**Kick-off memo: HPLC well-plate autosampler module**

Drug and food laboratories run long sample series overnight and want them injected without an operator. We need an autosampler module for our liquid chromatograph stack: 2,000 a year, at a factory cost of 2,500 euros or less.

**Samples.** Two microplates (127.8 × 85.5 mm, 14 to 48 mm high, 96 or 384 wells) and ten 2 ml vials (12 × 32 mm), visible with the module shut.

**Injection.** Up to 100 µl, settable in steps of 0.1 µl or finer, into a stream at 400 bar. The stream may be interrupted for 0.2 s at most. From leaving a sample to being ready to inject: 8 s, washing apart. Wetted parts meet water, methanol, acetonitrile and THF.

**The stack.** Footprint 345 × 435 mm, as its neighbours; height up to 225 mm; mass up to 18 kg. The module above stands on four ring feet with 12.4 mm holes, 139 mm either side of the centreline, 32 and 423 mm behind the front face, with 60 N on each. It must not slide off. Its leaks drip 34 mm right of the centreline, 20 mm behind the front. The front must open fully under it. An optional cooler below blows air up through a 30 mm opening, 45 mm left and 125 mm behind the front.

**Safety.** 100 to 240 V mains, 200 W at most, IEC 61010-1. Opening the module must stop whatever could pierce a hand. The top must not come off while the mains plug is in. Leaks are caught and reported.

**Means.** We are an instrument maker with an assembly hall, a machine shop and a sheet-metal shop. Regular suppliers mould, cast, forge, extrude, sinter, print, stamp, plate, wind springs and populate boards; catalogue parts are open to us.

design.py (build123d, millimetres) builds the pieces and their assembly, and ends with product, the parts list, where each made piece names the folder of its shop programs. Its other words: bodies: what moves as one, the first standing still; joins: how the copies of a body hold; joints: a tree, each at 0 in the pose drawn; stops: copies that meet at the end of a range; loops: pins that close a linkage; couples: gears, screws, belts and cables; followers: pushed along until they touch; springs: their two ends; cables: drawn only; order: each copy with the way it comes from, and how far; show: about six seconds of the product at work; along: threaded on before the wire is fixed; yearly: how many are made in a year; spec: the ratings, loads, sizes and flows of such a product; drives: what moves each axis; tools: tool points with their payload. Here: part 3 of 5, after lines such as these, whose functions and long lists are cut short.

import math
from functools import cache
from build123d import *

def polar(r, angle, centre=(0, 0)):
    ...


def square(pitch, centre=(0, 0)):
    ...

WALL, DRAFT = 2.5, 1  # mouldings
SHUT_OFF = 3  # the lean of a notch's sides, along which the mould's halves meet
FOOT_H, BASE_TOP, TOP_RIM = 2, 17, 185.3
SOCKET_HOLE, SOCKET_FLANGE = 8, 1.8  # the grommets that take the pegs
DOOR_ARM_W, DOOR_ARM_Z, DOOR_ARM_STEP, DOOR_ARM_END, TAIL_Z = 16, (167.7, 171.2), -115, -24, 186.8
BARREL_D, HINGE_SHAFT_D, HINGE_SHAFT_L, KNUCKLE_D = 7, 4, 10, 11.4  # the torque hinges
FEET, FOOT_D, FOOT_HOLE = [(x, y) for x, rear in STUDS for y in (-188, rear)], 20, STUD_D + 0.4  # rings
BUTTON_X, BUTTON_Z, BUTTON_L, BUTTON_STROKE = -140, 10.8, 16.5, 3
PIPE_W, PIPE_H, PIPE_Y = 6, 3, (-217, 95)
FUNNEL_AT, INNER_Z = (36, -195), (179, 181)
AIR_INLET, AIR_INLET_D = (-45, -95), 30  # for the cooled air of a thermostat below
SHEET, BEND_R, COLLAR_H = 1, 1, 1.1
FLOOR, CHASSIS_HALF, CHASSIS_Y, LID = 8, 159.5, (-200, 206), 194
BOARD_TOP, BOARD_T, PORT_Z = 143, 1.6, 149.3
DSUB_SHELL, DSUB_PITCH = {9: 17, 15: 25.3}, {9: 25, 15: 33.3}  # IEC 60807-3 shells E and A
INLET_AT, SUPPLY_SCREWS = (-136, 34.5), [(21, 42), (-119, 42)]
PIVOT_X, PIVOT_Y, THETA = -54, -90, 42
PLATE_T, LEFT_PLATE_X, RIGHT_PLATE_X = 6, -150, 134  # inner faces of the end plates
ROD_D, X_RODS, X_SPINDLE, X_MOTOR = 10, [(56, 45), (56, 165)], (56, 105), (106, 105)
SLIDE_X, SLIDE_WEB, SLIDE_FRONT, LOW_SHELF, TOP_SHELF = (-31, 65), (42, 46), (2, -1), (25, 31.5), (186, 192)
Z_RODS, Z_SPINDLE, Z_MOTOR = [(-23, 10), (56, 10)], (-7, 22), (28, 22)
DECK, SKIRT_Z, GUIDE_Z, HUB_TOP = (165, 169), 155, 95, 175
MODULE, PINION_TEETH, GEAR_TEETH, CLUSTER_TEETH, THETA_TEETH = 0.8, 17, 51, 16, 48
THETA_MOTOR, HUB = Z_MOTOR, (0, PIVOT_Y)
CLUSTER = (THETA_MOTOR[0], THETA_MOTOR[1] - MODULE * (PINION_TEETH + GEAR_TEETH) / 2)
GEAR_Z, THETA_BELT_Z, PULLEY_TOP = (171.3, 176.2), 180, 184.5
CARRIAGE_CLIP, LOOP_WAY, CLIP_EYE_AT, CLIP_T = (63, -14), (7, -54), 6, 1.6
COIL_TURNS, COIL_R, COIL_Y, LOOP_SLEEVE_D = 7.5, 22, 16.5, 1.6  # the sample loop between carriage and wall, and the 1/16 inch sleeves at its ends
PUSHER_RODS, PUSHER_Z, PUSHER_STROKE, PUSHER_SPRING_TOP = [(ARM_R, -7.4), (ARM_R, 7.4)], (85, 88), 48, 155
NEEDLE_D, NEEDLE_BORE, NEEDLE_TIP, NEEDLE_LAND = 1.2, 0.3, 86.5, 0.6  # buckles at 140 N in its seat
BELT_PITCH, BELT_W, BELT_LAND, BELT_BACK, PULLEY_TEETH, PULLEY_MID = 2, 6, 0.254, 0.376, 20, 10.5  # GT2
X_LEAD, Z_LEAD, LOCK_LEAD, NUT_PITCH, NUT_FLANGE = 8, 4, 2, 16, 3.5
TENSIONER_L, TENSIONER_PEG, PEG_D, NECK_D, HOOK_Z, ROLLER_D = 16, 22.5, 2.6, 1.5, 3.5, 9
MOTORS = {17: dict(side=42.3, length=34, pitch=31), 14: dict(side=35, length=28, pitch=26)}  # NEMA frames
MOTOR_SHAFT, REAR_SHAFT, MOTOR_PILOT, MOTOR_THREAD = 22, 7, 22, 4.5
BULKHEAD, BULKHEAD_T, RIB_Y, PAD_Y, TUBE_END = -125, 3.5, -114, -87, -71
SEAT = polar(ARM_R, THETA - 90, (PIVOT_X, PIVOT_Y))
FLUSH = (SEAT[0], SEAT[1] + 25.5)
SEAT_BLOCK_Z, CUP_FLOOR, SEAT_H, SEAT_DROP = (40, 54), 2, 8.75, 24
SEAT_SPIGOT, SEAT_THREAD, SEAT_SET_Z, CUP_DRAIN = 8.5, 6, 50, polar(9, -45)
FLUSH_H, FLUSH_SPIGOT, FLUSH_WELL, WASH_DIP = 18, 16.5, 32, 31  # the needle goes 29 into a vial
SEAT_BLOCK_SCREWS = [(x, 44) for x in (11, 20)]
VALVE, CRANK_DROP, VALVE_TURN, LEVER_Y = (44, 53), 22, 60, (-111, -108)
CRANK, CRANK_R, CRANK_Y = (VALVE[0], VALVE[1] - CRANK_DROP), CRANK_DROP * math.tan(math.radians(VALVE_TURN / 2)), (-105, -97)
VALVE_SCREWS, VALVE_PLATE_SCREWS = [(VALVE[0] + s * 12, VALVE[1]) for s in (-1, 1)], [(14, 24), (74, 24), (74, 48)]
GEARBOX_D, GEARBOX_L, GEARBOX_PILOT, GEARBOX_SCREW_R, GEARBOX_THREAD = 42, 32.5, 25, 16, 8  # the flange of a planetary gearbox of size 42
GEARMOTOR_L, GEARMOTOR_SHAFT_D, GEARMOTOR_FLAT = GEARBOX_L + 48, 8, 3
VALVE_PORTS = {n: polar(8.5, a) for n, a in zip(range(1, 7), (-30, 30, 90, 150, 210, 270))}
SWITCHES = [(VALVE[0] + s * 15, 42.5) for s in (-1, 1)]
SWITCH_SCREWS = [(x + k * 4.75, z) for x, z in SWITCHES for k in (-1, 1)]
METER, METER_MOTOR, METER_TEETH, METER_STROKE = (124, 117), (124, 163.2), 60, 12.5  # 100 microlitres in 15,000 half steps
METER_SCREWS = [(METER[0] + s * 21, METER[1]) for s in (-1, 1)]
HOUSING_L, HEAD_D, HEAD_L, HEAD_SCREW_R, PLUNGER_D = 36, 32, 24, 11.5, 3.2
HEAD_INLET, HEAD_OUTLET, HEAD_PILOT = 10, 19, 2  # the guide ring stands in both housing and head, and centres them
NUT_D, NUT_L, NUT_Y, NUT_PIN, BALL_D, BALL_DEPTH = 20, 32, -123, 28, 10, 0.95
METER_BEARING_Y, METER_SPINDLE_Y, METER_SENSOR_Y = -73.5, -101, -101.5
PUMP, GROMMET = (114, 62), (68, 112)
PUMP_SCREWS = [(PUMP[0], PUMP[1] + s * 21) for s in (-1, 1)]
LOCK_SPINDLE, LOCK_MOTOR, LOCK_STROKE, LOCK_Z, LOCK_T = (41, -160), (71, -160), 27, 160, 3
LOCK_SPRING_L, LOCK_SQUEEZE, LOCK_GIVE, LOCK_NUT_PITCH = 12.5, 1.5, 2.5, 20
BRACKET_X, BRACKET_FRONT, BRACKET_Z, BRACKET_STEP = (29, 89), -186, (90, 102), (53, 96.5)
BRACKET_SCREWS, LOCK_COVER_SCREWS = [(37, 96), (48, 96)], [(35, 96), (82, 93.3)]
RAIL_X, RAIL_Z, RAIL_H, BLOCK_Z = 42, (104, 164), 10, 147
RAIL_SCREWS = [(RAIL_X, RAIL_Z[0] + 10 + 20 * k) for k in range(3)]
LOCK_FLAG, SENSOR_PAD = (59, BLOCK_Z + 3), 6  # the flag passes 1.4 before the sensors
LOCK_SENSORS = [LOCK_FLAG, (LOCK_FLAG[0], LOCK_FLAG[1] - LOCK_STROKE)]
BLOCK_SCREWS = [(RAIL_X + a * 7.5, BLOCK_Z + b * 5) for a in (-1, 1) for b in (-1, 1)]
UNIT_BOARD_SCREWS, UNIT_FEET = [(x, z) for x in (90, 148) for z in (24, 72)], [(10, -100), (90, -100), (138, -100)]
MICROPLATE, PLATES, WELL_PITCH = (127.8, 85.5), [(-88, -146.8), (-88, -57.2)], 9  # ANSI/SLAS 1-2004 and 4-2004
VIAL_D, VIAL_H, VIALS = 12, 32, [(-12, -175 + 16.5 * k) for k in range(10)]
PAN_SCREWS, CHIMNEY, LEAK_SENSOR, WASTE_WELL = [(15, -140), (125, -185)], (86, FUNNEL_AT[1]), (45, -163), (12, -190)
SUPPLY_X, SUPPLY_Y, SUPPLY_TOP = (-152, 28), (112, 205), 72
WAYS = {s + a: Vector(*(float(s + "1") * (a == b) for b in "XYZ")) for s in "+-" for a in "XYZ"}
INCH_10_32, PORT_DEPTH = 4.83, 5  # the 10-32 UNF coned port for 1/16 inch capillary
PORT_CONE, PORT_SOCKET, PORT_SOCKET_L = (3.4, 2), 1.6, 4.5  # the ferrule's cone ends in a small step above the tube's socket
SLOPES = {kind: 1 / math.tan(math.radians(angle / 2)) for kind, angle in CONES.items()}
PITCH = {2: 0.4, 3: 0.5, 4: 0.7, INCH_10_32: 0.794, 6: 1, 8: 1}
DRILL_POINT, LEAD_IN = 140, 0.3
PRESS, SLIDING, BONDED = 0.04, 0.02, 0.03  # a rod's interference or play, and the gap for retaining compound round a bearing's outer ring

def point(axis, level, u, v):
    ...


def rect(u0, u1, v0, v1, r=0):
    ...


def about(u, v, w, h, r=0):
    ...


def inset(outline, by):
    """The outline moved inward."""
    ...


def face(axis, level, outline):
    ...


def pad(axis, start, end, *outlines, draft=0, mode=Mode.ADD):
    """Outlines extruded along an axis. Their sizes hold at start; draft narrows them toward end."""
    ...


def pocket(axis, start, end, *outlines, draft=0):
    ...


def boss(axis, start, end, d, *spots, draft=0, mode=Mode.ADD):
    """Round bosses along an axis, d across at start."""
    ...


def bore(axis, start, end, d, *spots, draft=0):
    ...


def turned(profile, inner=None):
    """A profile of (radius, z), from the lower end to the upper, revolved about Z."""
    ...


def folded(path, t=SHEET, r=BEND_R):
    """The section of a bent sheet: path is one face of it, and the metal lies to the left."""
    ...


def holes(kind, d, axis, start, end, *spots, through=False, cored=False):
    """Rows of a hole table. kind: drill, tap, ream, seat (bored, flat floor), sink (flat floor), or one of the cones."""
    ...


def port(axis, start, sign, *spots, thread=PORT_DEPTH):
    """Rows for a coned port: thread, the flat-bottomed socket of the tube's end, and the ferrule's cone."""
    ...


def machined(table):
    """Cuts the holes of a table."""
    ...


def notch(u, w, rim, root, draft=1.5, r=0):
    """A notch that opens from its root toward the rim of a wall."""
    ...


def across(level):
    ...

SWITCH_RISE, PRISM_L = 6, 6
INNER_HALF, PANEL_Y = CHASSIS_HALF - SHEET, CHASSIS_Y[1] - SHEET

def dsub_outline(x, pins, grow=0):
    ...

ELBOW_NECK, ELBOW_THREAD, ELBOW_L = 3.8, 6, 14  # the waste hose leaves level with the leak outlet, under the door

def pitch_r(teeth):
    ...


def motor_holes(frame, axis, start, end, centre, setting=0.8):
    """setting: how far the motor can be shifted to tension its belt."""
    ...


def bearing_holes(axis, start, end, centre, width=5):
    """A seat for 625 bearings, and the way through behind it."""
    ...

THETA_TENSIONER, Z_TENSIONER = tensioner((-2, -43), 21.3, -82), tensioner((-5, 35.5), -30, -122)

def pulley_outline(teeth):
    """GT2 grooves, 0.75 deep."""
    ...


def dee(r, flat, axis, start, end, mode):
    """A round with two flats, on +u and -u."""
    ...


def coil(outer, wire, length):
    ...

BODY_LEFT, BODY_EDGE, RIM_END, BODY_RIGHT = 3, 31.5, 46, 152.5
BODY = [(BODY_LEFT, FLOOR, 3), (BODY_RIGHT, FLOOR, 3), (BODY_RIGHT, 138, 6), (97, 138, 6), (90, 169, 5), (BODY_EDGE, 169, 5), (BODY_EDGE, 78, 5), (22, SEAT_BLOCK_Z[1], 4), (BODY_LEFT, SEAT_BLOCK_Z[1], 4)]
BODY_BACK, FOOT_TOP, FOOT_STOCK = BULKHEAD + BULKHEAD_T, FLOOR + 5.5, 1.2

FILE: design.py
BODY_FRONT_HOLES = (holes("seat", 14.05, "Y", BULKHEAD, BODY_BACK, VALVE, through=True, cored=True)
                    + holes("drill", 4.5, "Y", BULKHEAD, BODY_BACK, *VALVE_SCREWS, *SEAT_BLOCK_SCREWS, *BRACKET_SCREWS, through=True)
                    + holes("tap", 3, "Y", BULKHEAD, BODY_BACK + 3, *RAIL_SCREWS, *PUMP_SCREWS, through=True) + holes("tap", 4, "Y", BULKHEAD, BULKHEAD + 11, *METER_SCREWS))
BODY_REAR_HOLES = (holes("ream", NUT_D, "Y", TUBE_END, BULKHEAD, METER, through=True, cored=True) + holes("seat", 22, "Y", TUBE_END, METER_BEARING_Y - 0.2, METER, cored=True)
                   + holes("tap", 4, "Y", TUBE_END, TUBE_END - 11, *METER_SCREWS) + holes("tap", 3, "Y", PAD_Y, PAD_Y - 8, *VALVE_PLATE_SCREWS, *UNIT_BOARD_SCREWS))
BODY_FOOT_HOLES = holes("tap", 4, "Z", FLOOR, FOOT_TOP, *UNIT_FEET, through=True)
NUT_SLOT = rect(METER[0] - 2.05, METER[0] + 2.05, NUT_Y + NUT_PIN - 2.5, NUT_Y + NUT_PIN + METER_STROKE + 2.5, 2.05)


@cache
def body_casting():
    """A ribbed bulkhead with the metering tube behind it; its underside has stock for facing."""
    raw = [(x, z - FOOT_STOCK * (z == FLOOR), r) for x, z, r in BODY]
    with BuildPart() as body:
        pad("Y", BULKHEAD, RIB_Y, raw, draft=1.2)
        pocket("Y", RIB_Y, BODY_BACK, inset(raw, 3.2), draft=3)
        pocket("Y", RIB_Y, BODY_BACK, rect(BODY_LEFT, RIM_END, 84, 175), draft=3)  # the arm passes here to the plates' last columns
        pad("Y", BULKHEAD, PAD_Y, rect(BODY_LEFT, 17, FLOOR - FOOT_STOCK, FOOT_TOP, 2), rect(72, BODY_RIGHT, FLOOR - FOOT_STOCK, FOOT_TOP, 2), draft=1.2)
        pad("Y", BODY_BACK, RIB_Y - 1, rect(RIM_END, BODY_RIGHT - 2, 86.5, 89.5), rect(53, 56, 88, 167), rect(79, 82, 9, GROMMET[1] - 6), rect(79, 82, GROMMET[1] + 6, 167), draft=3)
        boss("Y", BODY_BACK, TUBE_END, 29, METER, draft=DRAFT)
        boss("Y", BODY_BACK, TUBE_END, 9, *METER_SCREWS, draft=DRAFT)
        pad("Y", BODY_BACK, TUBE_END, about(*METER, 42, 5), draft=DRAFT)
        pad("Y", BODY_BACK, RIB_Y - 1, rect(METER_SCREWS[1][0], BODY_RIGHT - 2, METER[1] - 6, METER[1] + 6), draft=3)
        boss("Y", BODY_BACK, PAD_Y, 7.8, *VALVE_PLATE_SCREWS, *UNIT_BOARD_SCREWS, draft=DRAFT)
        boss("Y", BODY_BACK, BODY_BACK + 3, 7, *RAIL_SCREWS, *PUMP_SCREWS, draft=3)
        pad("Y", BULKHEAD, BULKHEAD - SENSOR_PAD, *[about(*at, 10, 6, 1) for at in LOCK_SENSORS], draft=3)
        pad("Y", BODY_BACK, METER_SENSOR_Y, rect(METER[0] - 2.8, METER[0] + 2.8, METER[1] + 12, METER[1] + 20.5), draft=1.2)  # carries the metering sensor
        bore("Y", TUBE_END, BULKHEAD, NUT_D - 0.6, METER, draft=1.3)
        bore("Y", BULKHEAD, BODY_BACK, 13.4, VALVE, draft=3)
        bore("Y", BULKHEAD, BODY_BACK, 28.6, PUMP, draft=3)
        bore("Y", BULKHEAD, BODY_BACK, 12, GROMMET, draft=3)  # for the lock's cables
    return body.part


def make_sampling_body():
    with BuildPart() as body:
        add(body_casting())
        pocket("Z", FLOOR, 0, rect(-5, 160, BULKHEAD - 5, PAD_Y + 5))
        pocket("Z", METER[1] + 8, METER[1] + 16, NUT_SLOT)  # keeps the metering nut from turning
        machined(BODY_FRONT_HOLES + BODY_REAR_HOLES + BODY_FOOT_HOLES)
    return body.part


SEAT_BLOCK = rect(SEAT[0] - 12.5, SEAT[0] + 12.5, SEAT[1] - 12.5, BULKHEAD, 0)
CUP_DRAINS = [(x + CUP_DRAIN[0], y + CUP_DRAIN[1]) for x, y in (SEAT, FLUSH)]
SEAT_BLOCK_HOLES = (holes("ream", 8, "Z", *SEAT_BLOCK_Z[::-1], SEAT, FLUSH, through=True) + holes("drill", 6.5, "Z", *SEAT_BLOCK_Z[::-1], *CUP_DRAINS, through=True)
                    + holes("tap", 4, "Y", BULKHEAD, BULKHEAD - 7.7, *SEAT_BLOCK_SCREWS) + holes("tap", 3, "Y", SEAT[1] - 12.5, SEAT[1] - 3.5, (SEAT[0], SEAT_SET_Z), through=True)
                    + holes("tap", 3, "X", SEAT[0] - 12.5, SEAT[0] - 3.5, (FLUSH[1], SEAT_SET_Z), through=True))


def make_seat_block():
    with BuildPart() as block:
        pad("Z", *SEAT_BLOCK_Z, SEAT_BLOCK)
        machined(SEAT_BLOCK_HOLES)
    return block.part


CUP_H, CUP_R, SPIGOT_R = 23, 12.5, 3.98
CUP_PROFILE = [(CUP_R - 0.3, 0), (CUP_R, CUP_H)]


def cup_notch():
    with BuildPart() as way:
        pad("Y", *across(-CUP_R), notch(0, 5, CUP_H + 1, 12, SHUT_OFF))
    return way.part


def make_cup():
    """Catches what spills round the seat and the flush port, and drains it through a spout; z = 0 lies on the seat block."""
    with BuildPart() as cup:
        turned(CUP_PROFILE, [(SPIGOT_R - 0.045, 0), (SPIGOT_R - 0.045, CUP_FLOOR), (CUP_R - 1.9, CUP_FLOOR), (CUP_R - 1.5, CUP_H)])
        boss("Z", 0, -7, 4.6, CUP_DRAIN, draft=0.6)
        bore("Z", CUP_FLOOR, -7, 2.9, CUP_DRAIN, draft=0.5)
        add(cup_notch(), mode=Mode.SUBTRACT)
    return cup.part


SEAT_PROFILE, FLUSH_BODY = ([(SPIGOT_R - 0.4, -spigot), (SPIGOT_R, 0.5 - spigot), (SPIGOT_R, 0), (6, 0), (6, top - 0.5), (5.5, top)] for spigot, top in ((SEAT_SPIGOT, SEAT_H), (FLUSH_SPIGOT, FLUSH_H)))
FLUSH_PROFILE = [(1, -FLUSH_SPIGOT - 5), (1.3, -FLUSH_SPIGOT - 4), (1.3, -FLUSH_SPIGOT), *FLUSH_BODY]  # with a nipple for the wash tube
SEAT_FUNNEL, SEAT_PASSAGE, SEAT_TIP = 4, 0.5, NEEDLE_TIP - SEAT_DROP - SEAT_BLOCK_Z[1] - CUP_FLOOR
SEAT_PORT = port("Z", -SEAT_SPIGOT, 1, thread=SEAT_THREAD)
SEAT_HOLES = (holes("cone", SEAT_FUNNEL, "Z", SEAT_H, SEAT_H - 1.5) + holes("seal", NEEDLE_LAND + 2 * (SEAT_H - SEAT_TIP) / SLOPES["seal"], "Z", SEAT_H, SEAT_TIP - 0.2)
              + holes("drill", SEAT_PASSAGE, "Z", SEAT_TIP, SEAT_TIP - 3, through=True))
FLUSH_HOLES = holes("drill", 3.5, "Z", FLUSH_H, FLUSH_H - FLUSH_WELL) + holes("drill", 1.2, "Z", -FLUSH_SPIGOT - 5, FLUSH_H - FLUSH_WELL, through=True)


def make_needle_seat():
    """Pushed into its socket with its capillary. A funnel leads to the sealing cone, into which the lock's 70 N bed the needle with 60 MPa, against the liquid's 40."""
    with BuildPart() as seat:
        turned(SEAT_PROFILE)
        machined(SEAT_HOLES + SEAT_PORT)
    return seat.part


def make_flush_port():
    """Solvent rises round the needle, and runs over the rim into the cup."""
    with BuildPart() as well:
        turned(FLUSH_PROFILE)
        machined(FLUSH_HOLES)
    return well.part


BRACKET_HOLES = (bearing_holes("Z", *BRACKET_Z, LOCK_SPINDLE, width=10) + motor_holes(14, "Z", BRACKET_Z[0], BRACKET_STEP[1], LOCK_MOTOR)
                 + holes("tap", 4, "Y", BULKHEAD, BULKHEAD - 9, *BRACKET_SCREWS) + holes("tap", 3, "Y", BRACKET_FRONT, BRACKET_FRONT + 6.5, *LOCK_COVER_SCREWS))


def make_lock_bracket():
    with BuildPart() as bracket:
        pad("Z", *BRACKET_Z, rect(*BRACKET_X, BRACKET_FRONT, BULKHEAD))
        pocket("Z", BRACKET_STEP[1], BRACKET_Z[1], rect(BRACKET_STEP[0], BRACKET_X[1], BRACKET_FRONT, BULKHEAD))
        machined(BRACKET_HOLES)
    return bracket.part


# The nut presses the arm down through a spring of 10 N/mm, set to 55 N. It goes on LOCK_SQUEEZE past the place where the arm meets the carrier: 70 N, and 60 to 80 if that place is 1 off.
LOCK_SPRING = dict(outer=14, wire=1.6, length=LOCK_SPRING_L)
LOCK_NUT_Z, LOCK_PINS = LOCK_Z + LOCK_T + LOCK_SPRING_L, [(LOCK_SPINDLE[0] + s * LOCK_NUT_PITCH / 2, LOCK_SPINDLE[1]) for s in (-1, 1)]
LOCK_ARM_HOLES = (holes("tap", 3, "Z", LOCK_Z + LOCK_T, LOCK_Z, *LOCK_PINS, through=True)
                  + holes("drill", 3.4, "Y", BULKHEAD - RAIL_H, BULKHEAD - RAIL_H - LOCK_T, *BLOCK_SCREWS, through=True))


@cache
def lock_arm_blank():
    leg, top, (sx, sy) = BULKHEAD - RAIL_H, LOCK_Z + LOCK_T, SEAT
    with BuildPart() as arm:
        pad("X", RAIL_X - 12, RAIL_X + 12, folded([(leg, BLOCK_Z - 10), (leg, top), (leg - 10, top)], LOCK_T, LOCK_T))
        pad("Z", LOCK_Z, top, [(RAIL_X + 12, leg - 10), (RAIL_X - 12, leg - 10), (RAIL_X - 12, sy + 14, 3), (sx - 1.2, sy + 12, 2), (sx - 1.2, sy - 5, 2), (RAIL_X - 12, sy - 10, 10), (RAIL_X + 12, sy - 10, 4)])
        pad("Y", leg, leg - LOCK_T, rect(RAIL_X + 12, LOCK_FLAG[0] + 4, LOCK_FLAG[1] - 3, LOCK_FLAG[1] + 3))  # the flag for both sensors
        bore("Z", LOCK_Z, top, 8.8, LOCK_SPINDLE)
        bore("Z", LOCK_Z, top, 6, polar(PUSHER_RODS[1][1], THETA, SEAT))  # a pusher rod rises through it
    return arm.part


def make_lock_arm():
    with BuildPart() as arm:
        add(lock_arm_blank())
        machined(LOCK_ARM_HOLES)
    return arm.part


def make_lock_spring():
    return coil(**LOCK_SPRING)


def make_lock_cover():
    front, side = BRACKET_FRONT - SHEET, BRACKET_X[1] + 1.4
    with BuildPart() as cover:
        pad("Z", 74, 172, folded([(BRACKET_X[0] + 1, front), (side + 0.8, front), (side + 0.8, BULKHEAD - 3)]))
        bore("Y", front, BRACKET_FRONT, 3.4, *LOCK_COVER_SCREWS)
    return cover.part


LEVER_SLOT = (CRANK_R * 2 - 3, CRANK_DROP + CRANK_R + 3)
SHAFT_DEE = (4, 2.5)  # radius and flats of the valve shaft's end
FLAT_PLAY = 0.07  # for the tolerance of the bought shaft's flats
LEVER_DEE = (SHAFT_DEE[0] + SLIDING, SHAFT_DEE[1] + FLAT_PLAY)  # broached to slide on; the flats drive it, and the end screw clamps it on their shoulders


def lever_blank(stock):
    with BuildPart() as lever:
        pad("Z", 0, 3, [(7.5, -7.5, 7.4), (7.5, 7.5, 7.4), (-10, 7.5, 20), (-LEVER_SLOT[1] - 3, 5.3, 5), (-LEVER_SLOT[1] - 3, -5.3, 5), (-10, -7.5, 20)])
        dee(*[size - stock for size in LEVER_DEE], "Z", 0, 3, Mode.SUBTRACT)
        pocket("Z", 0, 3, rect(-LEVER_SLOT[1], -LEVER_SLOT[0], -2.12, 2.12, 2.12))
    return lever.part


def make_valve_lever():
    """On the valve's shaft at the origin; the crank pin slides in its greased slot, along -x."""
    return lever_blank(0)


CRANK_W = CRANK_Y[1] - CRANK_Y[0]
CRANK_PROFILE = [(16, 0), (16.5, 0.5), (16.5, CRANK_W - 0.5), (16, CRANK_W)]
CRANK_BORE = holes("ream", GEARMOTOR_SHAFT_D + SLIDING, "Z", CRANK_W, 0, through=True)
CRANK_HOLES = holes("ream", 4 - PRESS / 2, "Z", CRANK_W, 0, (0, -CRANK_R), through=True) + holes("drill", 4.5, "X", 16.5, 12, (0, CRANK_W / 2)) + holes("tap", 4, "X", 12, GEARMOTOR_FLAT, (0, CRANK_W / 2), through=True)


def make_valve_crank():
    with BuildPart() as crank:
        turned(CRANK_PROFILE)
        machined(CRANK_BORE + CRANK_HOLES)
    return crank.part


VALVE_MOTOR_Y = PAD_Y + 3
GEARBOX_SCREWS = [polar(GEARBOX_SCREW_R, a) for a in range(0, 360, 90)]
VALVE_MOTOR_SCREWS = [(CRANK[0] + x, CRANK[1] + z) for x, z in GEARBOX_SCREWS]
VALVE_PLATE_HOLES = holes("drill", 4.2, "Y", PAD_Y, VALVE_MOTOR_Y, *VALVE_MOTOR_SCREWS, through=True) + holes("tap", 2, "Y", PAD_Y, VALVE_MOTOR_Y, *SWITCH_SCREWS, through=True)


@cache
def valve_plate_blank():
    with BuildPart() as plate:
        pad("Y", PAD_Y, VALVE_MOTOR_Y, [(8, 17, 3), (20, 17, 2), (20, 9.5, 2), (68, 9.5, 2), (68, 17, 2), (80, 17, 3), (80, 54, 3), (18, 54, 3), (8, 30, 3)])
        bore("Y", PAD_Y, VALVE_MOTOR_Y, GEARBOX_PILOT + 0.3, CRANK)
        bore("Y", PAD_Y, VALVE_MOTOR_Y, 3.4, *VALVE_PLATE_SCREWS)
    return plate.part


def make_valve_plate():
    with BuildPart() as plate:
        add(valve_plate_blank())
        machined(VALVE_PLATE_HOLES)
    return plate.part


METER_PLATE = [(METER[0] - 26, METER[1] - 16, 8), (METER[0] + 26, METER[1] - 16, 8), (METER[0] + 26, METER[1] + 12, 10), (METER[0] + 21.5, METER[1] + 24, 10),
               (METER[0] + 21.5, METER_MOTOR[1] + 21.5, 4), (METER[0] - 21.5, METER_MOTOR[1] + 21.5, 4), (METER[0] - 21.5, METER[1] + 24, 10), (METER[0] - 26, METER[1] + 12, 10)]
METER_PLATE_Y = (TUBE_END, TUBE_END + PLATE_T)
METER_PLATE_HOLES = (holes("drill", 17, "Y", *METER_PLATE_Y, METER, through=True) + holes("seat", 22, "Y", TUBE_END, METER_BEARING_Y + 7, METER)
                     + holes("drill", 4.5, "Y", *METER_PLATE_Y, *METER_SCREWS, through=True) + motor_holes(17, "Y", *METER_PLATE_Y, METER_MOTOR))


def make_metering_plate():
    with BuildPart() as plate:
        pad("Y", *METER_PLATE_Y, METER_PLATE)
        machined(METER_PLATE_HOLES)
    return plate.part


# Housing, head, nut and spindle lie along Z.
HOUSING = [(-26, -8, 3), (-14, -17, 3), (14, -17, 3), (26, -8, 3), (26, 8, 3), (14, 17, 3), (-14, 17, 3), (-26, 8, 3)]
HEAD_SCREWS, SPRING_ROOM, HEAD_SCREW_SINK = [(s * HEAD_SCREW_R, 0) for s in (-1, 1)], 30, 14
HOUSING_HOLES = (holes("drill", 4.5, "Z", 0, HOUSING_L, *HEAD_SCREWS, *[(x - METER[0], 0) for x, _ in METER_SCREWS], through=True)
                 + holes("sink", 8, "Z", 0, HEAD_SCREW_SINK, *HEAD_SCREWS) + holes("sink", 13, "Z", 0, SPRING_ROOM)
                 + holes("drill", 4, "Z", HOUSING_L, SPRING_ROOM, through=True) + holes("seat", 8, "Z", HOUSING_L, HOUSING_L - 3))
# What passes the seal leaves the spring room at its front end, and drips in front of the wash pump into the leak pan.
WEEP_HOLE = holes("drill", 4, "Y", HOUSING[1][1], -6, (0, SPRING_ROOM - 2.5), through=True)


def make_head_housing():
    with BuildPart() as housing:
        pad("Z", 0, HOUSING_L, HOUSING)
        machined(HOUSING_HOLES + WEEP_HOLE)
    return housing.part


HEAD_PROFILE = [(HEAD_D / 2 - 0.4, 0), (HEAD_D / 2, 0.4), (HEAD_D / 2, HEAD_L - 1), (HEAD_D / 2 - 1, HEAD_L)]
HEAD_CHAMBER = holes("drill", 3.5, "Z", 0, 21) + holes("seat", 8, "Z", 0, HEAD_PILOT + 4)
HEAD_HOLES = holes("tap", 4, "Z", 0, 9.5, *HEAD_SCREWS) + [h for s, z in ((-1, HEAD_INLET), (1, HEAD_OUTLET))
                                                           for h in port("Y", s * HEAD_D / 2, -s, (0, z)) + holes("drill", 1.2, "Y", s * 5.5, s * 1.6, (0, z), through=True)]


def make_head_body():
    with BuildPart() as head:
        turned(HEAD_PROFILE)
        machined(HEAD_CHAMBER + HEAD_HOLES)
    return head.part


NUT_PROFILE = [(NUT_D / 2 - 0.5, 0), (NUT_D / 2 - 0.03, 0.5), (NUT_D / 2 - 0.03, NUT_L - 0.5), (NUT_D / 2 - 0.5, NUT_L)]
NUT_THREAD = 12
NUT_BORES = holes("drill", 8.5, "Z", 0, NUT_L - NUT_THREAD) + holes("seat", BALL_D - PRESS / 2, "Z", 0, 3.6) + holes("tap", 8, "Z", NUT_L, NUT_L - NUT_THREAD, through=True)
NUT_PIN_HOLE = holes("ream", 4 - PRESS / 2, "X", NUT_D / 2 - 0.03, 6.5, (0, NUT_PIN))


def make_metering_nut():
    with BuildPart() as nut:
        turned(NUT_PROFILE)
        machined(NUT_BORES + NUT_PIN_HOLE)
    return nut.part


SPINDLE_THREAD, SPINDLE_SEAT = 23, METER_BEARING_Y - METER_SPINDLE_Y
SPINDLE_PROFILE = [(3.2, 0), (4, 0.8), (4, SPINDLE_SEAT - 2), (6, SPINDLE_SEAT - 2), (6, SPINDLE_SEAT), (4, SPINDLE_SEAT), (4, SPINDLE_SEAT + 23), (3.5, SPINDLE_SEAT + 23.5)]
SPINDLE_RELIEF = (6.6, SPINDLE_THREAD, SPINDLE_SEAT - 2)


def make_metering_spindle():
    """Thread M8 x 1."""
    d, start, end = SPINDLE_RELIEF
    with BuildPart() as spindle:
        turned(SPINDLE_PROFILE)
        bore("Z", start, end, 9)
        boss("Z", start, end, d)
    return spindle.part


PLUNGER_FOOT_Y = NUT_Y + BALL_DEPTH - BALL_D / 2 - 3
PLUNGER_SPRING = dict(outer=10, wire=1.1, length=PLUNGER_FOOT_Y - BULKHEAD + SPRING_ROOM)


def make_plunger_spring():
    return coil(**PLUNGER_SPRING)

# ---------------------------------------------------------------- bought parts
def hexagon(across_flats):
    return [polar(across_flats / math.sqrt(3), a) for a in range(0, 360, 60)]


@cache
def make_screw(kind, d, length):
    """The head bears on z = 0. kind: button (ISO 7380), cap (ISO 4762), pan (ISO 7045), tapping or set (ISO 4026)."""
    r = d / 2
    head = {"button": [(0.95 * d, 0), (0.95 * d, 0.08 * d), (0.8 * d, 0.3 * d), (0.4 * d, 0.55 * d)], "cap": [(0.75 * d + 0.5, 0), (0.75 * d + 0.5, 0.9 * d), (0.75 * d + 0.2, d)],
            "pan": [(0.93 * d, 0), (0.93 * d, 0.36 * d), (0.53 * d, 0.8 * d)], "set": []}["pan" if kind == "tapping" else kind]
    tip = [(0.1 * d, -length), (r, 0.8 * d - length)] if kind == "tapping" else [(0.76 * r, -length), (r, 0.12 * d - length)]
    profile = tip + [(r, 0)] + head
    top = profile[-1][1]
    with BuildPart() as screw:
        turned(profile)
        if kind in ("pan", "tapping"):
            pocket("Z", top, top - 0.45 * d, about(0, 0, d, 0.22 * d), about(0, 0, 0.22 * d, d))
        else:
            pocket("Z", top, top - 0.4 * d, hexagon({"cap": 0.8, "set": 0.5}.get(kind, 0.65) * d))
    return screw.part


@cache
def make_ring(outer, inner, length):
    with BuildPart() as ring:
        boss("Z", 0, length, outer)
        bore("Z", 0, length, inner)
    return ring.part


@cache
def make_pin(d, length):
    with BuildPart() as pin:
        turned([(d / 2 - 0.3, 0), (d / 2, 0.3), (d / 2, length - 0.3), (d / 2 - 0.3, length)])
    return pin.part


def make_spring_anchor():
    """z = 0 is the face that it is driven into; the hook lies in its neck."""
    with BuildPart() as pin:
        turned([(1.2, -4.5), (1.5, -4.2), (1.5, HOOK_Z - 0.6), (NECK_D / 2, HOOK_Z - 0.4), (NECK_D / 2, HOOK_Z + 0.4), (1.5, HOOK_Z + 0.6), (1.5, 5.2), (1.2, 5.5)])
    return pin.part


BEARINGS = {684: (4, 5.6, 9, 4), 625: (5, 8.5, 16, 5), 608: (8, 12.5, 22, 7), 6800: (10, 12.9, 19, 5)}


def make_inner_ring(number):
    shaft, race, _, width = BEARINGS[number]
    return make_ring(race, shaft, width)


def make_outer_ring(number):
    _, race, outer, width = BEARINGS[number]
    return make_ring(outer, race + 0.1, width)


def make_rivet():
    with BuildPart() as rivet:
        turned([(0.1, -3.8), (1.8, -3.2), (2.6, -2), (1.5, -2), (1.5, 0), (2.6, 0), (1.8, 1.2), (0.1, 1.8)])
    return rivet.part


def make_jack_screw():
    with BuildPart() as screw:
        boss("Z", 0, -6, 3)
        pad("Z", 0, 5, hexagon(4.75))
        bore("Z", 5, 1, 2.8)
    return screw.part


def make_magnet(d=6, thick=3):
    with BuildPart() as magnet:
        turned([(d / 2 - 0.15, 0), (d / 2, 0.2), (d / 2, thick - 0.2), (d / 2 - 0.15, thick)])
    return magnet.part


def make_shoulder_screw(shoulder):
    """M3 with a shoulder of 4, which bears on z = 0."""
    with BuildPart() as screw:
        turned([(1.15, -4), (1.5, -3.6), (1.5, 0), (2, 0), (2, shoulder), (3.5, shoulder), (3.5, shoulder + 2.2), (3.2, shoulder + 2.5)])
        pocket("Z", shoulder + 2.5, shoulder + 1, hexagon(2))
    return screw.part


def make_hole_plug():
    """Its head bears on z = 0."""
    r = AIR_INLET_D / 2 - 0.05
    with BuildPart() as plug:
        turned([(r + 2, -1.2), (r + 2.5, 0), (r, 0), (r, WALL), (r + 0.45, WALL + 0.1), (r - 0.4, 4.6)], [(0, -1.2), (0, 0), (r - 1.1, 0), (r - 1.1, 4.6)])
    return plug.part


def make_hinge_barrel():
    with BuildPart() as barrel:
        add(make_pin(BARREL_D, DOOR_ARM_W))
        bore("Z", 0, DOOR_ARM_W, HINGE_SHAFT_D + 0.04)
        bore("Z", 0, 1, HINGE_SHAFT_D + 1.6)
    return barrel.part


def make_hinge_shaft():
    """Its head lies in the barrel's end."""
    r, end = HINGE_SHAFT_D / 2 - 0.01, DOOR_ARM_W + HINGE_SHAFT_L
    with BuildPart() as shaft:
        turned([(r + 0.7, 0), (r + 0.7, 0.95), (r, 0.95), (r, end - 0.3), (r - 0.3, end)])
    return shaft.part


def make_loop_clip():
    """Its eye lies along y, at +x of the screw."""
    with BuildPart() as clip:
        pad("Z", 0, CLIP_T, rect(-3.5, CLIP_EYE_AT, -3, 3))
        boss("Y", -3, 3, 2 * CLIP_T, (CLIP_EYE_AT, CLIP_T))
        bore("Y", -3, 3, LOOP_SLEEVE_D, (CLIP_EYE_AT, CLIP_T))
        bore("Z", 0, CLIP_T, 3.2)
    return clip.part


CABLE_EYE = 4.5


def make_cable_clip():
    """Stuck on at z = 0; the cables pass along x."""
    with BuildPart() as clip:
        pad("Z", 0, 1, about(0, 0, 10, 10, 1))
        pad("X", -2, 2, [(-3.7, 1), (3.7, 1), (3.7, CABLE_EYE + 3.5, 3), (-3.7, CABLE_EYE + 3.5, 3)])
        bore("X", -2, 2, 5.4, (0, CABLE_EYE))
    return clip.part


def make_foot():
    with BuildPart() as foot:
        turned([(FOOT_D / 2 - 0.4, -FOOT_H), (FOOT_D / 2, 0)], [(FOOT_HOLE / 2, -FOOT_H), (FOOT_HOLE / 2, 0)])
    return foot.part


def make_grommet():
    with BuildPart() as grommet:
        turned([(7, -1.5), (7.5, 0), (5.8, 0), (5.8, BULKHEAD_T), (7.5, BULKHEAD_T), (7, BULKHEAD_T + 1.5)], [(4.2, -1.5), (4.2, BULKHEAD_T + 1.5)])
    return grommet.part


def make_peg_socket():
    """A grommet 8 x 5 for sheet of 1; z = 0 is the sheet's outer face."""
    r, f = SOCKET_HOLE / 2, SOCKET_FLANGE
    with BuildPart() as grommet:
        turned([(5.4, -SHEET - f), (6, -SHEET), (r, -SHEET), (r, 0), (6, 0), (5.4, f)], [(2.5, -SHEET - f), (2.5, f)])
    return grommet.part


def make_nut():
    with BuildPart() as nut:
        pad("Z", 0, 3.2, hexagon(7))
        bore("Z", 0, 3.2, 4)
    return nut.part


def make_earth_lug():
    with BuildPart() as lug:
        pad("Z", 0, 1.6, [(-4, -4, 3.9), (4, -4), (7.5, -1.9), (7.5, 1.9), (4, 4), (-4, 4, 3.9)])
        boss("X", 7, 14, 4.2, (0, 2.15))
        bore("X", 14, 8, 2.6, (0, 2.15))
        bore("Z", 0, 1.6, 4.3)
    return lug.part


def make_panel_screw():
    with BuildPart() as screw:
        turned([(1.2, -6), (1.5, -5.7), (1.5, 0), (4, 0), (4, 4.4), (3.4, 5)])
        pocket("Z", 5, 3.8, about(0, 0, 9, 0.9))
    return screw.part


def make_ball():
    with BuildPart() as ball:
        Sphere(BALL_D / 2)
    return ball.part


def motor_outline(frame, cut):
    h = MOTORS[frame]["side"] / 2
    return [(-h + cut, -h), (h - cut, -h), (h, -h + cut), (h, h - cut), (h - cut, h), (-h + cut, h), (-h, h - cut), (-h, -h + cut)]


@cache
def make_motor_caps(frame):
    """The flange lies on z = 0, and the shaft points to +z."""
    size = MOTORS[frame]
    with BuildPart() as caps:
        pad("Z", 0, -8, motor_outline(frame, 3.5))
        pad("Z", 8 - size["length"], -size["length"], motor_outline(frame, 3.5))
        boss("Z", 0, 2, MOTOR_PILOT)
        bore("Z", 2, -size["length"], 5.1)
        bore("Z", 0, -MOTOR_THREAD, 3, *square(size["pitch"]))
    return caps.part


@cache
def make_motor_stator(frame):
    with BuildPart() as stator:
        pad("Z", -8, 8 - MOTORS[frame]["length"], motor_outline(frame, 5))
        bore("Z", -8, 8 - MOTORS[frame]["length"], MOTORS[frame]["side"] * 0.6 + 0.4)
    return stator.part


@cache
def make_motor_rotor(frame, shaft=MOTOR_SHAFT, flat=True):
    size = MOTORS[frame]
    with BuildPart() as rotor:
        turned([(2.2, -size["length"] - REAR_SHAFT), (2.5, 0.3 - size["length"] - REAR_SHAFT), (2.5, shaft - 0.3), (2.2, shaft)])
        boss("Z", -8.1, 8.1 - size["length"], size["side"] * 0.6)
        if flat:
            pocket("Z", 3, shaft, rect(2, 3, -3, 3))
    return rotor.part


PLANET_CARRIER_Z, PLANET_CARRIER_D = (-14, -26), 30


def make_gearbox():
    """The flange lies on z = 0, and the shaft points to +z. Sun, planets and the shaft's two ball bearings are left out"""
    with BuildPart() as gearbox:
        boss("Z", 0, -GEARBOX_L, GEARBOX_D)
        pad("Z", 6 - GEARBOX_L, -GEARBOX_L, motor_outline(17, 3.5))
        boss("Z", 0, 2, GEARBOX_PILOT)
        bore("Z", 2, PLANET_CARRIER_Z[0], GEARMOTOR_SHAFT_D + 0.1)
        bore("Z", PLANET_CARRIER_Z[0] + 0.1, PLANET_CARRIER_Z[1] - 0.1, PLANET_CARRIER_D + 0.4)
        bore("Z", 0, -GEARBOX_THREAD, 4, *GEARBOX_SCREWS)
    return gearbox.part


def make_gearmotor_stepper():
    """Drawn as one block with its rotor"""
    with BuildPart() as stepper:
        pad("Z", -GEARBOX_L, -GEARMOTOR_L, motor_outline(17, 5))
        for cap in (-GEARBOX_L, 8 - GEARMOTOR_L):
            pad("Z", cap, cap - 8, motor_outline(17, 3.5))
    return stepper.part


def make_gearmotor_shaft():
    r = GEARMOTOR_SHAFT_D / 2
    with BuildPart() as shaft:
        turned([(r, PLANET_CARRIER_Z[0]), (r, MOTOR_SHAFT - LEAD_IN), (r - LEAD_IN, MOTOR_SHAFT)])
        boss("Z", *PLANET_CARRIER_Z, PLANET_CARRIER_D)
        pocket("Z", 6, MOTOR_SHAFT, rect(GEARMOTOR_FLAT, r, -r, r))
    return shaft.part


def make_encoder():
    """Its base lies on z = 0, on the motor's rear cap."""
    with BuildPart() as encoder:
        boss("Z", 0, -8, 22)
        pad("Z", 0, -8, rect(0, 15, -6, 6, 1))
        bore("Z", -1, -REAR_SHAFT - 0.3, 19)
        bore("Z", 0, -1, 6)
    return encoder.part


def make_code_disc():
    """Its hub is pushed onto the motor's rear shaft."""
    with BuildPart() as disc:
        boss("Z", -1.5, -6.5, 8)
        boss("Z", -3.7, -4.3, 18)
        bore("Z", -1.5, -6.5, 4.97)
    return disc.part


THETA_SET_Z = THETA_BELT_Z - HUB_TOP


def make_theta_pulley():
    """z = 0 bears on the upper bearing's inner ring; the set screw lies on +x, below the teeth's roots."""
    rim = 2 * pitch_r(THETA_TEETH) + 3.3
    with BuildPart() as pulley:
        boss("Z", 0, 0.5, 12.8)
        boss("Z", 0.5, THETA_SET_Z - 3.5, rim)
        pad("Z", THETA_SET_Z - 3.5, THETA_SET_Z + 3.5, pulley_outline(THETA_TEETH))
        boss("Z", THETA_SET_Z + 3.5, PULLEY_TOP - HUB_TOP, rim)
        bore("Z", 0, PULLEY_TOP - HUB_TOP, 10.02)
        bore("X", 0, rim / 2, 3, (0, THETA_SET_Z))
    return pulley.part


@cache
def make_pulley(teeth, shaft, hub, nose):
    """The teeth have their middle at PULLEY_MID; the nose meets a bearing's inner ring, and the set screw lies on +x."""
    rim = 2 * pitch_r(teeth) + 3.3
    with BuildPart() as pulley:
        boss("Z", 0.5 - nose, 0.5, shaft + 3)
        boss("Z", 0.5, PULLEY_MID - 4.5, hub)
        boss("Z", PULLEY_MID - 4.5, PULLEY_MID - 3.5, rim)
        pad("Z", PULLEY_MID - 3.5, PULLEY_MID + 3.5, pulley_outline(teeth))
        boss("Z", PULLEY_MID + 3.5, PULLEY_MID + 4.5, rim)
        bore("Z", -nose, PULLEY_MID + 4.5, shaft + 0.02)
        bore("X", 0, hub / 2, 3, (0, 3.3))
    return pulley.part


def belt_runs(wheels):
    """Direction and length of each free run, anticlockwise round wheels of (centre, pitch radius); a roller on the belt's back has a negative radius."""
    return [(math.degrees(math.atan2(b[1] - a[1], b[0] - a[0]) - math.asin((rb - ra) / math.dist(a, b))), math.sqrt(math.dist(a, b) ** 2 - (rb - ra) ** 2))
            for (a, ra), (b, rb) in zip(wheels, wheels[1:] + wheels[:1])]


def belt_wraps(wheels):
    """The angle through which each wheel turns the belt."""
    runs = belt_runs(wheels)
    return [(runs[k][0] - runs[k - 1][0]) % math.copysign(360, r) for k, (_, r) in enumerate(wheels)]


def belt_length(wheels):
    way = sum(long + r * math.radians(wrap) for (_, r), (_, long), wrap in zip(wheels, belt_runs(wheels), belt_wraps(wheels)))
    return BELT_PITCH * round(way / BELT_PITCH)


def make_belt(wheels):
    """The teeth are drawn on the free runs."""
    legs = list(zip(wheels, belt_runs(wheels), belt_wraps(wheels)))

    def loop(out):
        arcs = [[polar(r + out, way - 90 - wrap * share, centre) for share in (1, 0.5, 0)] for (centre, r), (way, _), wrap in legs]
        return Face(Wire([edge for arc, onward in zip(arcs, arcs[1:] + arcs[:1]) for edge in (Edge.make_three_point_arc(*arc), Edge.make_line(arc[-1], onward[0]))]))

    teeth = [[polar(s + u, way, polar(r - BELT_LAND - deep, way - 90, centre)) for u, deep in ((-0.6, -0.1), (-0.3, 0.7), (0.3, 0.7), (0.6, -0.1))]
             for (centre, r), (way, long), _ in legs for s in range(5, int(long) - 6, BELT_PITCH)]
    with BuildPart() as belt:
        extrude(loop(BELT_BACK) - loop(-BELT_LAND), amount=BELT_W / 2, both=True)
        pad("Z", -BELT_W / 2, BELT_W / 2, *teeth)
    return belt.part


def make_lead_screw(thread, driven, idle):
    """Tr8 from z = 0 up, with a driven end below and a plain one above."""
    with BuildPart() as screw:
        turned([(2.2, -driven), (2.5, 0.3 - driven), (2.5, 0), (4, 0)] + ([(4, thread), (2.5, thread), (2.5, thread + idle)] if idle else [(4, thread - 0.8), (3.2, thread)]))
        pocket("Z", -driven, 14 - driven, rect(2, 3, -3, 3))
    return screw.part


def make_lead_nut(pitch=NUT_PITCH, wide=12, body=11.5, hole=3.5):
    """Its flange bears on z = 0."""
    with BuildPart() as nut:
        pad("Z", 0, NUT_FLANGE, about(0, 0, pitch + 2 * hole - 1, wide, 5))
        boss("Z", 0, -body, 10.2)
        bore("Z", NUT_FLANGE, -body, 8.04)
        bore("Z", 0, NUT_FLANGE, hole, (-pitch / 2, 0), (pitch / 2, 0))
    return nut.part


def make_rail():
    waist = [(-4.5, 0), (4.5, 0), (4.5, -3.3), (3.7, -4.1), (4.5, -4.9), (4.5, -6.5), (-4.5, -6.5), (-4.5, -4.9), (-3.7, -4.1), (-4.5, -3.3)]
    with BuildPart() as rail:
        pad("Z", *RAIL_Z, [(RAIL_X + x, BULKHEAD + y) for x, y in waist])
        bore("Y", BULKHEAD, BULKHEAD - 3, 3.5, *RAIL_SCREWS)
        bore("Y", BULKHEAD - 3, BULKHEAD - 6.5, 6, *RAIL_SCREWS)
    return rail.part


def make_rail_block():
    half = [(10, -RAIL_H), (10, -2), (4.53, -2), (4.53, -3.3), (3.75, -4.1), (4.53, -4.9), (4.53, -6.55)]
    with BuildPart() as block:
        pad("Z", BLOCK_Z - 14.45, BLOCK_Z + 14.45, [(RAIL_X + x, BULKHEAD + y) for x, y in half + [(-x, y) for x, y in half[::-1]]])
        bore("Y", BULKHEAD - RAIL_H, BULKHEAD - RAIL_H + 3.6, 3, *BLOCK_SCREWS)
    return block.part


def make_sensor():
    """A reflective sensor on a strip of flex board, stuck on at z = 0."""
    with BuildPart() as sensor:
        pad("Z", 0, 0.4, about(0, 0, 10, 6, 0.5))
        pad("Z", 0.4, 2.6, about(0, 0, 5, 4))
    return sensor.part


# The valve has z = 0 on the bulkhead, and +z toward the door.
STATOR_SCREWS = [polar(14, a) for a in (0, 120, 240)]


def make_valve_body():
    with BuildPart() as body:
        turned([(7, -3), (7, 0), (16.5, 0), (16.5, 36), (17.5, 37), (17.5, 42)], [(4.03, -3), (4.03, 12), (11, 12), (11, 42)])
        bore("Z", 0, 9, 4, (0, -12), (0, 12))
        bore("Z", 42, 34, 4, *STATOR_SCREWS)
    return body.part


def make_stator_ring():
    with BuildPart() as ring:
        add(make_ring(35, 22, 10))
        bore("Z", 0, 10, 4.3, *STATOR_SCREWS)
    return ring.part


def make_stator_head():
    with BuildPart() as head:
        turned([(17.5, 0), (17.5, 7), (15, 10)])
        machined(port("Z", 10, -1, *VALVE_PORTS.values()))
        bore("Z", 0, 10, 4.3, *STATOR_SCREWS)
        bore("Z", 10, 4, 6.2, *STATOR_SCREWS)
    return head.part


def make_stator_screw():
    with BuildPart() as screw:
        turned([(2, -21), (2, 0), (3, 0), (3, 4)])
        pocket("Z", 4, 2, hexagon(3.57))  # 9/64 inch key
    return screw.part


def make_stator_face():
    with BuildPart() as disc:
        boss("Z", 0, 4, 21.9)
        bore("Z", 0, 4, 0.6, *VALVE_PORTS.values())
    return disc.part


def make_rotor_seal():
    """Three grooves: ports 1-2, 3-4 and 5-6 in the main pass."""
    with BuildPart() as seal:
        boss("Z", 0, 3, 21)
        for first in (-30, 90, 210):
            pocket("Z", 3, 2.6, [polar(8.85, first - 2 + 8 * k) for k in range(9)] + [polar(8.2, first + 62 - 8 * k) for k in range(9)])
        bore("Z", 0, 3, 1.6, *[polar(4.5, a) for a in (0, 120, 240)])
    return seal.part


def make_valve_shaft():
    end, (r, flat) = BULKHEAD - LEVER_Y[0], SHAFT_DEE
    with BuildPart() as shaft:
        turned([(r - LEAD_IN, end - 2.8), (r, end - 2.8 + LEAD_IN), (r, 36), (9, 36), (9, 45)])
        pocket("Z", end - 2.8, end, *[about(s * (flat + 1), 0, 2, 2 * r) for s in (-1, 1)])
        boss("Z", 45, 47.4, 1.6, *[polar(4.5, a + VALVE_TURN / 2) for a in (0, 120, 240)])
        bore("Z", end - 2.8, end + 5, 3)
    return shaft.part


def make_disc_springs():
    """Four discs in series, on their spacer."""
    with BuildPart() as stack:
        turned([(8, 0), (8, 11), (10, 11), (10, 12), (6, 12.7), (10, 13.4), (10, 15.2), (6, 15.9), (10, 16.6), (10, 17.5), (5, 18)], [(4.1, 0), (4.1, 18)])
    return stack.part


def make_fitting(thread=PORT_DEPTH, blind=False):
    """A 10-32 fitting of 1/4 inch across flats, with its ferrule for 1/16 inch capillary; z = 0 is the port's mouth."""
    apex, r = -thread - 2 * PITCH[INCH_10_32] - PORT_CONE[0] / 2 * SLOPES["taper"], INCH_10_32 / 2
    with BuildPart() as fitting:
        turned([*[(nose, apex + nose * SLOPES["taper"]) for nose in (1.05, 1.6)], (1.6, 0.5 - thread), (r, 0.5 - thread), (r, 1)])
        pad("Z", 1, 6, hexagon(6.35))
        if not blind:
            bore("Z", apex, 6, 1.6)
    return fitting.part


def make_plunger():
    """z = 0 is the front of its steel foot."""
    with BuildPart() as plunger:
        turned([(6, -3), (6, 0), (3.5, 0), (3.5, 6), (PLUNGER_D / 2, 6), (PLUNGER_D / 2, 50.7), (PLUNGER_D / 2 - 0.3, 51)])
    return plunger.part


SWITCH_STROKE, SWITCH_PUSHED = 0.8, 0.6


def make_microswitch(hand):
    """Its holes lie on z = 0; the plunger points down, toward the crank pin."""
    x = hand * (CRANK_R - abs(SWITCHES[1][0] - VALVE[0]))
    collar = CRANK[1] + 2 - SWITCH_PUSHED + 4 - SWITCHES[0][1]
    with BuildPart() as switch:
        pad("Y", 0, -7.5, rect(-10, 10, -7.5, 2.5, 0.5))
        pocket("Y", -2.95, -6.55, rect(x - 1.25, x + 1.25, -7.5, collar), rect(x - 1.9, x + 1.9, collar, collar + 2 + SWITCH_STROKE))
        bore("Y", 0, -7.5, 2.3, (-4.75, 0), (4.75, 0))
    return switch.part


def make_switch_plunger():
    """z = 0 is its tip."""
    with BuildPart() as plunger:
        pad("Y", -3, -6.5, rect(-1.2, 1.2, 0, 4), rect(-1.85, 1.85, 4, 6))
    return plunger.part


# The pump has z = 0 on the bulkhead; its x points up.
def make_pump_motor():
    with BuildPart() as motor:
        turned([(5, -35), (5, -33), (13, -33), (13.75, -32), (13.75, 0)])
        pad("Z", 0, 2, [(-25, -4, 3), (-10, -16.5, 6), (10, -16.5, 6), (25, -4, 3), (25, 4, 3), (10, 16.5, 6), (-10, 16.5, 6), (-25, 4, 3)])
        bore("Z", 0, 2, 3.4, (-21, 0), (21, 0))
        bore("Z", 2, -30, 2.4)
    return motor.part


def make_pump_cassette():
    with BuildPart() as cassette:
        turned([(16.5, 2), (16.5, 19), (14.5, 22)])
        pad("Z", 4, 18, about(0, 0, 35.6, 5), rect(-11, 11, 0, 17, 1))
        boss("Y", 17, 22, 2.6, (-7, 11), (7, 11))  # for tube 2 x 4
        bore("Z", 2, 20, 26)
        bore("Z", 20, 22, 2.4)
        bore("Y", 22, 8, 1.5, (-7, 11), (7, 11))
    return cassette.part


def make_pump_rotor():
    with BuildPart() as rotor:
        boss("Z", -29.5, 21.5, 2.3)
        boss("Z", 3, 5, 22)
        boss("Z", 5, 18, 10, *[polar(6, a) for a in (0, 120, 240)])
    return rotor.part


TUBE_TOP = INNER_Z[1] - 8


def make_corrugated_tube():
    """From the funnel to the leak pan."""
    (x0, y), x1 = FUNNEL_AT, CHIMNEY[0]
    path = Edge.make_spline([(x0, y, TUBE_TOP - 5), (x0 + 12, y, 156), (x1 - 8, y, 147), (x1 + 7, y, 116), (x1, y, 66)], tangents=[(0, 0, -1), (0, 0, -1)])
    steps = 2 * round(path.length / 3.6)
    places = [Plane((x0, y, TUBE_TOP), (0, 1, 0), (0, 0, -1)), *[Plane(path @ (k / steps), (0, 1, 0), path % (k / steps)) for k in range(steps + 1)], Plane((x1, y, 46), (0, 1, 0), (0, 0, -1))]
    outer = [4.2, *[4.2 if k % 2 == 0 else 5 for k in range(steps)], 5.2, 5.2]
    with BuildPart() as tube:
        add(Solid.make_loft([Wire.make_circle(r, p) for r, p in zip(outer, places)], ruled=True))
        add(Solid.make_loft([Wire.make_circle(3.48, p) for p in places[:1] + places[1::4] + places[-1:]], ruled=True), mode=Mode.SUBTRACT)
    return tube.part


def make_waste_elbow():
    """The origin lies in its bend; the thread points up, and the barbs to the front."""
    with BuildPart() as elbow:
        boss("Z", -3.5, ELBOW_NECK, 7.6)
        boss("Z", ELBOW_NECK, ELBOW_NECK + ELBOW_THREAD, 6)
        boss("Y", 0, -ELBOW_L, 5.8)
        for tip in (-ELBOW_L, 4 - ELBOW_L):
            boss("Y", tip + 4, tip, 7.2, draft=9)
        bore("Z", -2, ELBOW_NECK + ELBOW_THREAD, 3.8)
        bore("Y", 0, -ELBOW_L, 3.6)
    return elbow.part


def make_leak_sensor():
    with BuildPart() as sensor:
        pad("Z", 0, 7, about(0, 0, 14, 6, 1))
        boss("X", -7, -12, 2, (0, 1.2))
    return sensor.part


SWITCH_Z = BUTTON_Z + SWITCH_RISE


def make_supply():
    front, back = SUPPLY_Y
    with BuildPart() as supply:
        pad("Y", front, back, rect(*SUPPLY_X, FLOOR, SUPPLY_TOP, 1.5))
        pocket("Y", front, front + 1, *[about(x, 46, 3, 36, 1.4) for x in range(-120, 20, 7)])
        pocket("Y", front, front + 4, about(BUTTON_X, SWITCH_Z, 4.2, 4.2))
        pocket("Y", front + 4, front + 8 + BUTTON_STROKE, about(BUTTON_X, SWITCH_Z, 6.2, 6.2))
        bore("Y", back, back - 7, 3, *SUPPLY_SCREWS)
        # IEC 60320 C14 inlet
        x, z = INLET_AT
        pad("Y", back, back + 4, about(x, z, 22, 31, 2))
        pocket("Y", back + 4, back - 12, [(x - 8.2, z - 12.2, 1), (x + 3, z - 12.2), (x + 8.2, z - 7), (x + 8.2, z + 7), (x + 3, z + 12.2), (x - 8.2, z + 12.2, 1)])
        pad("Y", back - 12, back + 1, about(x - 2, z - 7, 4, 2), about(x - 2, z + 7, 4, 2), about(x + 2, z, 4, 2))
    return supply.part


def make_supply_switch():
    with BuildPart() as plunger:
        pad("Y", PIPE_Y[1] + PRISM_L, SUPPLY_Y[0] + 4, about(BUTTON_X, SWITCH_Z, 4, 4))
        pad("Y", SUPPLY_Y[0] + 4, SUPPLY_Y[0] + 8, about(BUTTON_X, SWITCH_Z, 6, 6))
    return plunger.part


def make_fan(side):
    with BuildPart() as fan:
        pad("Z", 0, 25, about(0, 0, side, side, 4))
        bore("Z", 0, 25, side - 4)
        bore("Z", 0, 25, 4.3, *square(side - 9))
        pad("Z", 0, 2, about(0, 0, side - 2, 3), about(0, 0, 3, side - 2))
        boss("Z", 0, 23, side * 0.42)
        add([Solid.extrude(face("X", side * 0.17, [(-6, 4), (-4.5, 4), (6, 22), (4.5, 22)]), (side * 0.28, 0, 0)).rotate(Axis.Z, 360 * k / 7) for k in range(7)])
    return fan.part


def make_dsub(pins):
    """A right-angle socket at x = 0, its flange on the rear panel."""
    posts = [(s * DSUB_PITCH[pins] / 2, PORT_Z) for s in (-1, 1)]
    with BuildPart() as socket:
        pad("Y", PANEL_Y, PANEL_Y - 12, about(0, PORT_Z, DSUB_PITCH[pins] + 5.8, 2 * (PORT_Z - BOARD_TOP), 0.5))
        pad("Y", PANEL_Y, PANEL_Y + 6, dsub_outline(0, pins))
        rows = [((k - (count - 1) / 2) * 2.77, PORT_Z + up) for count, up in ((pins // 2 + 1, 1.42), (pins // 2, -1.42)) for k in range(count)]
        bore("Y", PANEL_Y + 6, PANEL_Y + 1, 1.1, *rows)
        bore("Y", PANEL_Y, PANEL_Y - 7, 3, *posts)
    return socket.part


def make_can_socket():
    """RJ45."""
    with BuildPart() as socket:
        pad("Y", PANEL_Y + 1.5, PANEL_Y - 15, rect(-8, 8, BOARD_TOP, BOARD_TOP + 13.5))
        pocket("Y", PANEL_Y + 1.5, PANEL_Y - 11, rect(-5.9, 5.9, BOARD_TOP + 4.5, BOARD_TOP + 11.5), rect(-3, 3, BOARD_TOP + 1.5, BOARD_TOP + 5))
    return socket.part


def make_dc_socket():
    with BuildPart() as socket:
        pad("Y", PANEL_Y + 1.5, PANEL_Y - 13, rect(-4.5, 4.5, BOARD_TOP, BOARD_TOP + 11))
        bore("Y", PANEL_Y + 1.5, PANEL_Y - 8, 6.3, (0, PORT_Z))
        boss("Y", PANEL_Y, PANEL_Y - 8, 2, (0, PORT_Z))
    return socket.part


def make_config_switch():
    with BuildPart() as switch:
        pad("Y", PANEL_Y - 0.5, PANEL_Y - 11, about(0, BOARD_TOP + 5, 22.5, 10))
        pad("Y", PANEL_Y - 0.5, PANEL_Y + 1, *[about((k - 3.5) * 2.54, 150, 1.6, 2.5) for k in range(8)])
    return switch.part


def well_spots(columns, rows, pitch):
    return [((i - (columns - 1) / 2) * pitch, (k - (rows - 1) / 2) * pitch) for i in range(columns) for k in range(rows)]


WELL_PLATE_H, VIAL_PLATE_H, VIAL_PLATE_PITCH = 14.4, 26, 13


def make_well_plate():
    with BuildPart() as plate:
        pad("Z", 0, 2.4, about(0, 0, *MICROPLATE, 3))
        pad("Z", 2.4, WELL_PLATE_H, inset(about(0, 0, *MICROPLATE, 3), 2))
        bore("Z", WELL_PLATE_H, 3.5, 6.9, *well_spots(12, 8, WELL_PITCH))
    return plate.part


def make_vial_plate():
    with BuildPart() as plate:
        pad("Z", 0, VIAL_PLATE_H, about(0, 0, *MICROPLATE, 3))
        bore("Z", VIAL_PLATE_H, 2, VIAL_D + 0.1, *well_spots(9, 6, VIAL_PLATE_PITCH))
    return plate.part


def make_vial():
    """2 ml, with a pierced cap."""
    r = VIAL_D / 2 - 0.1
    with BuildPart() as vial:
        turned([(r - 0.6, 0), (r, 0.6), (r, 22), (4.2, 24.5), (4.2, 26.5), (5.6, 26.5), (5.6, VIAL_H)], [(0, 0), (0, 1), (r - 1, 1), (r - 1, 21.5), (2.8, 24.5), (2.8, VIAL_H)])
    return vial.part


# ---------------------------------------------------------------- places
def stand(at, way="+Z", x=None):
    """A place whose z points that way."""
    return Plane(at, x_dir=WAYS[x or ("+Y" if way[1] == "X" else "+X")], z_dir=WAYS[way]).location


def row(way, level, spots, x=None):
    return [stand(point(way[1], level, *s), way, x) for s in spots]


def motor_screws(way, level, frame, centre):
    return row(way, level, square(MOTORS[frame]["pitch"], centre))


def set_screw(tip, length):
    """In the hub of a pulley."""
    return stand((tip + length, 0, 3.3), "+X")


def tensioner_places(t, base, way):
    """Lever, roller, spring and anchor pin."""
    lever = Plane((*t["pivot"], base), x_dir=polar(1, t["swing"]), z_dir=WAYS[way]).location
    spring = Plane((*t["hook"], base + WAYS[way].Z * HOOK_Z), x_dir=polar(1, t["pull"] + 90), z_dir=polar(1, t["pull"])).location
    return dict(lever=lever, roller=lever * Pos(TENSIONER_L, 0, 8.5), spring=spring, anchor=stand((*t["anchor"], base), way))


HERE, AT_SLIDE, AT_ARM = Location(), Pos(PIVOT_X), Pos(PIVOT_X, PIVOT_Y) * Rot(Z=THETA - 90)
SIDES = (-1, 1)
SMALL_R, ROLLER_R = pitch_r(PULLEY_TEETH), -ROLLER_D / 2 - BELT_BACK

BELTS = {"Z": [(Z_MOTOR, SMALL_R), (Z_TENSIONER["roller"], ROLLER_R), (Z_SPINDLE, SMALL_R)],
         "Theta": [(CLUSTER, pitch_r(CLUSTER_TEETH)), (THETA_TENSIONER["roller"], ROLLER_R), (HUB, pitch_r(THETA_TEETH))],
         **{axis: [((0, 0), SMALL_R), ((math.dist(*centres), 0), pitch_r(teeth))]
            for axis, teeth, *centres in (("X", PULLEY_TEETH, X_SPINDLE, X_MOTOR), ("Lock", PULLEY_TEETH, LOCK_SPINDLE, LOCK_MOTOR), ("Metering", METER_TEETH, METER, METER_MOTOR))}}
X_OUT, Z_LOW, Z_HIGH, LOCK_LOW = RIGHT_PLATE_X + PLATE_T, LOW_SHELF[0] + 5, TOP_SHELF[1] - 5, BRACKET_Z[0] + 10
IDLE_END_PLAY = 0.5  # the driven end's bearing locates each lead screw
X_THREAD, Z_THREAD, LOCK_THREAD = RIGHT_PLATE_X - LEFT_PLATE_X - IDLE_END_PLAY, Z_HIGH - Z_LOW - IDLE_END_PLAY, 82
X_ROD_L, Z_ROD_L = X_OUT - LEFT_PLATE_X + PLATE_T, TOP_SHELF[1] - LOW_SHELF[0]
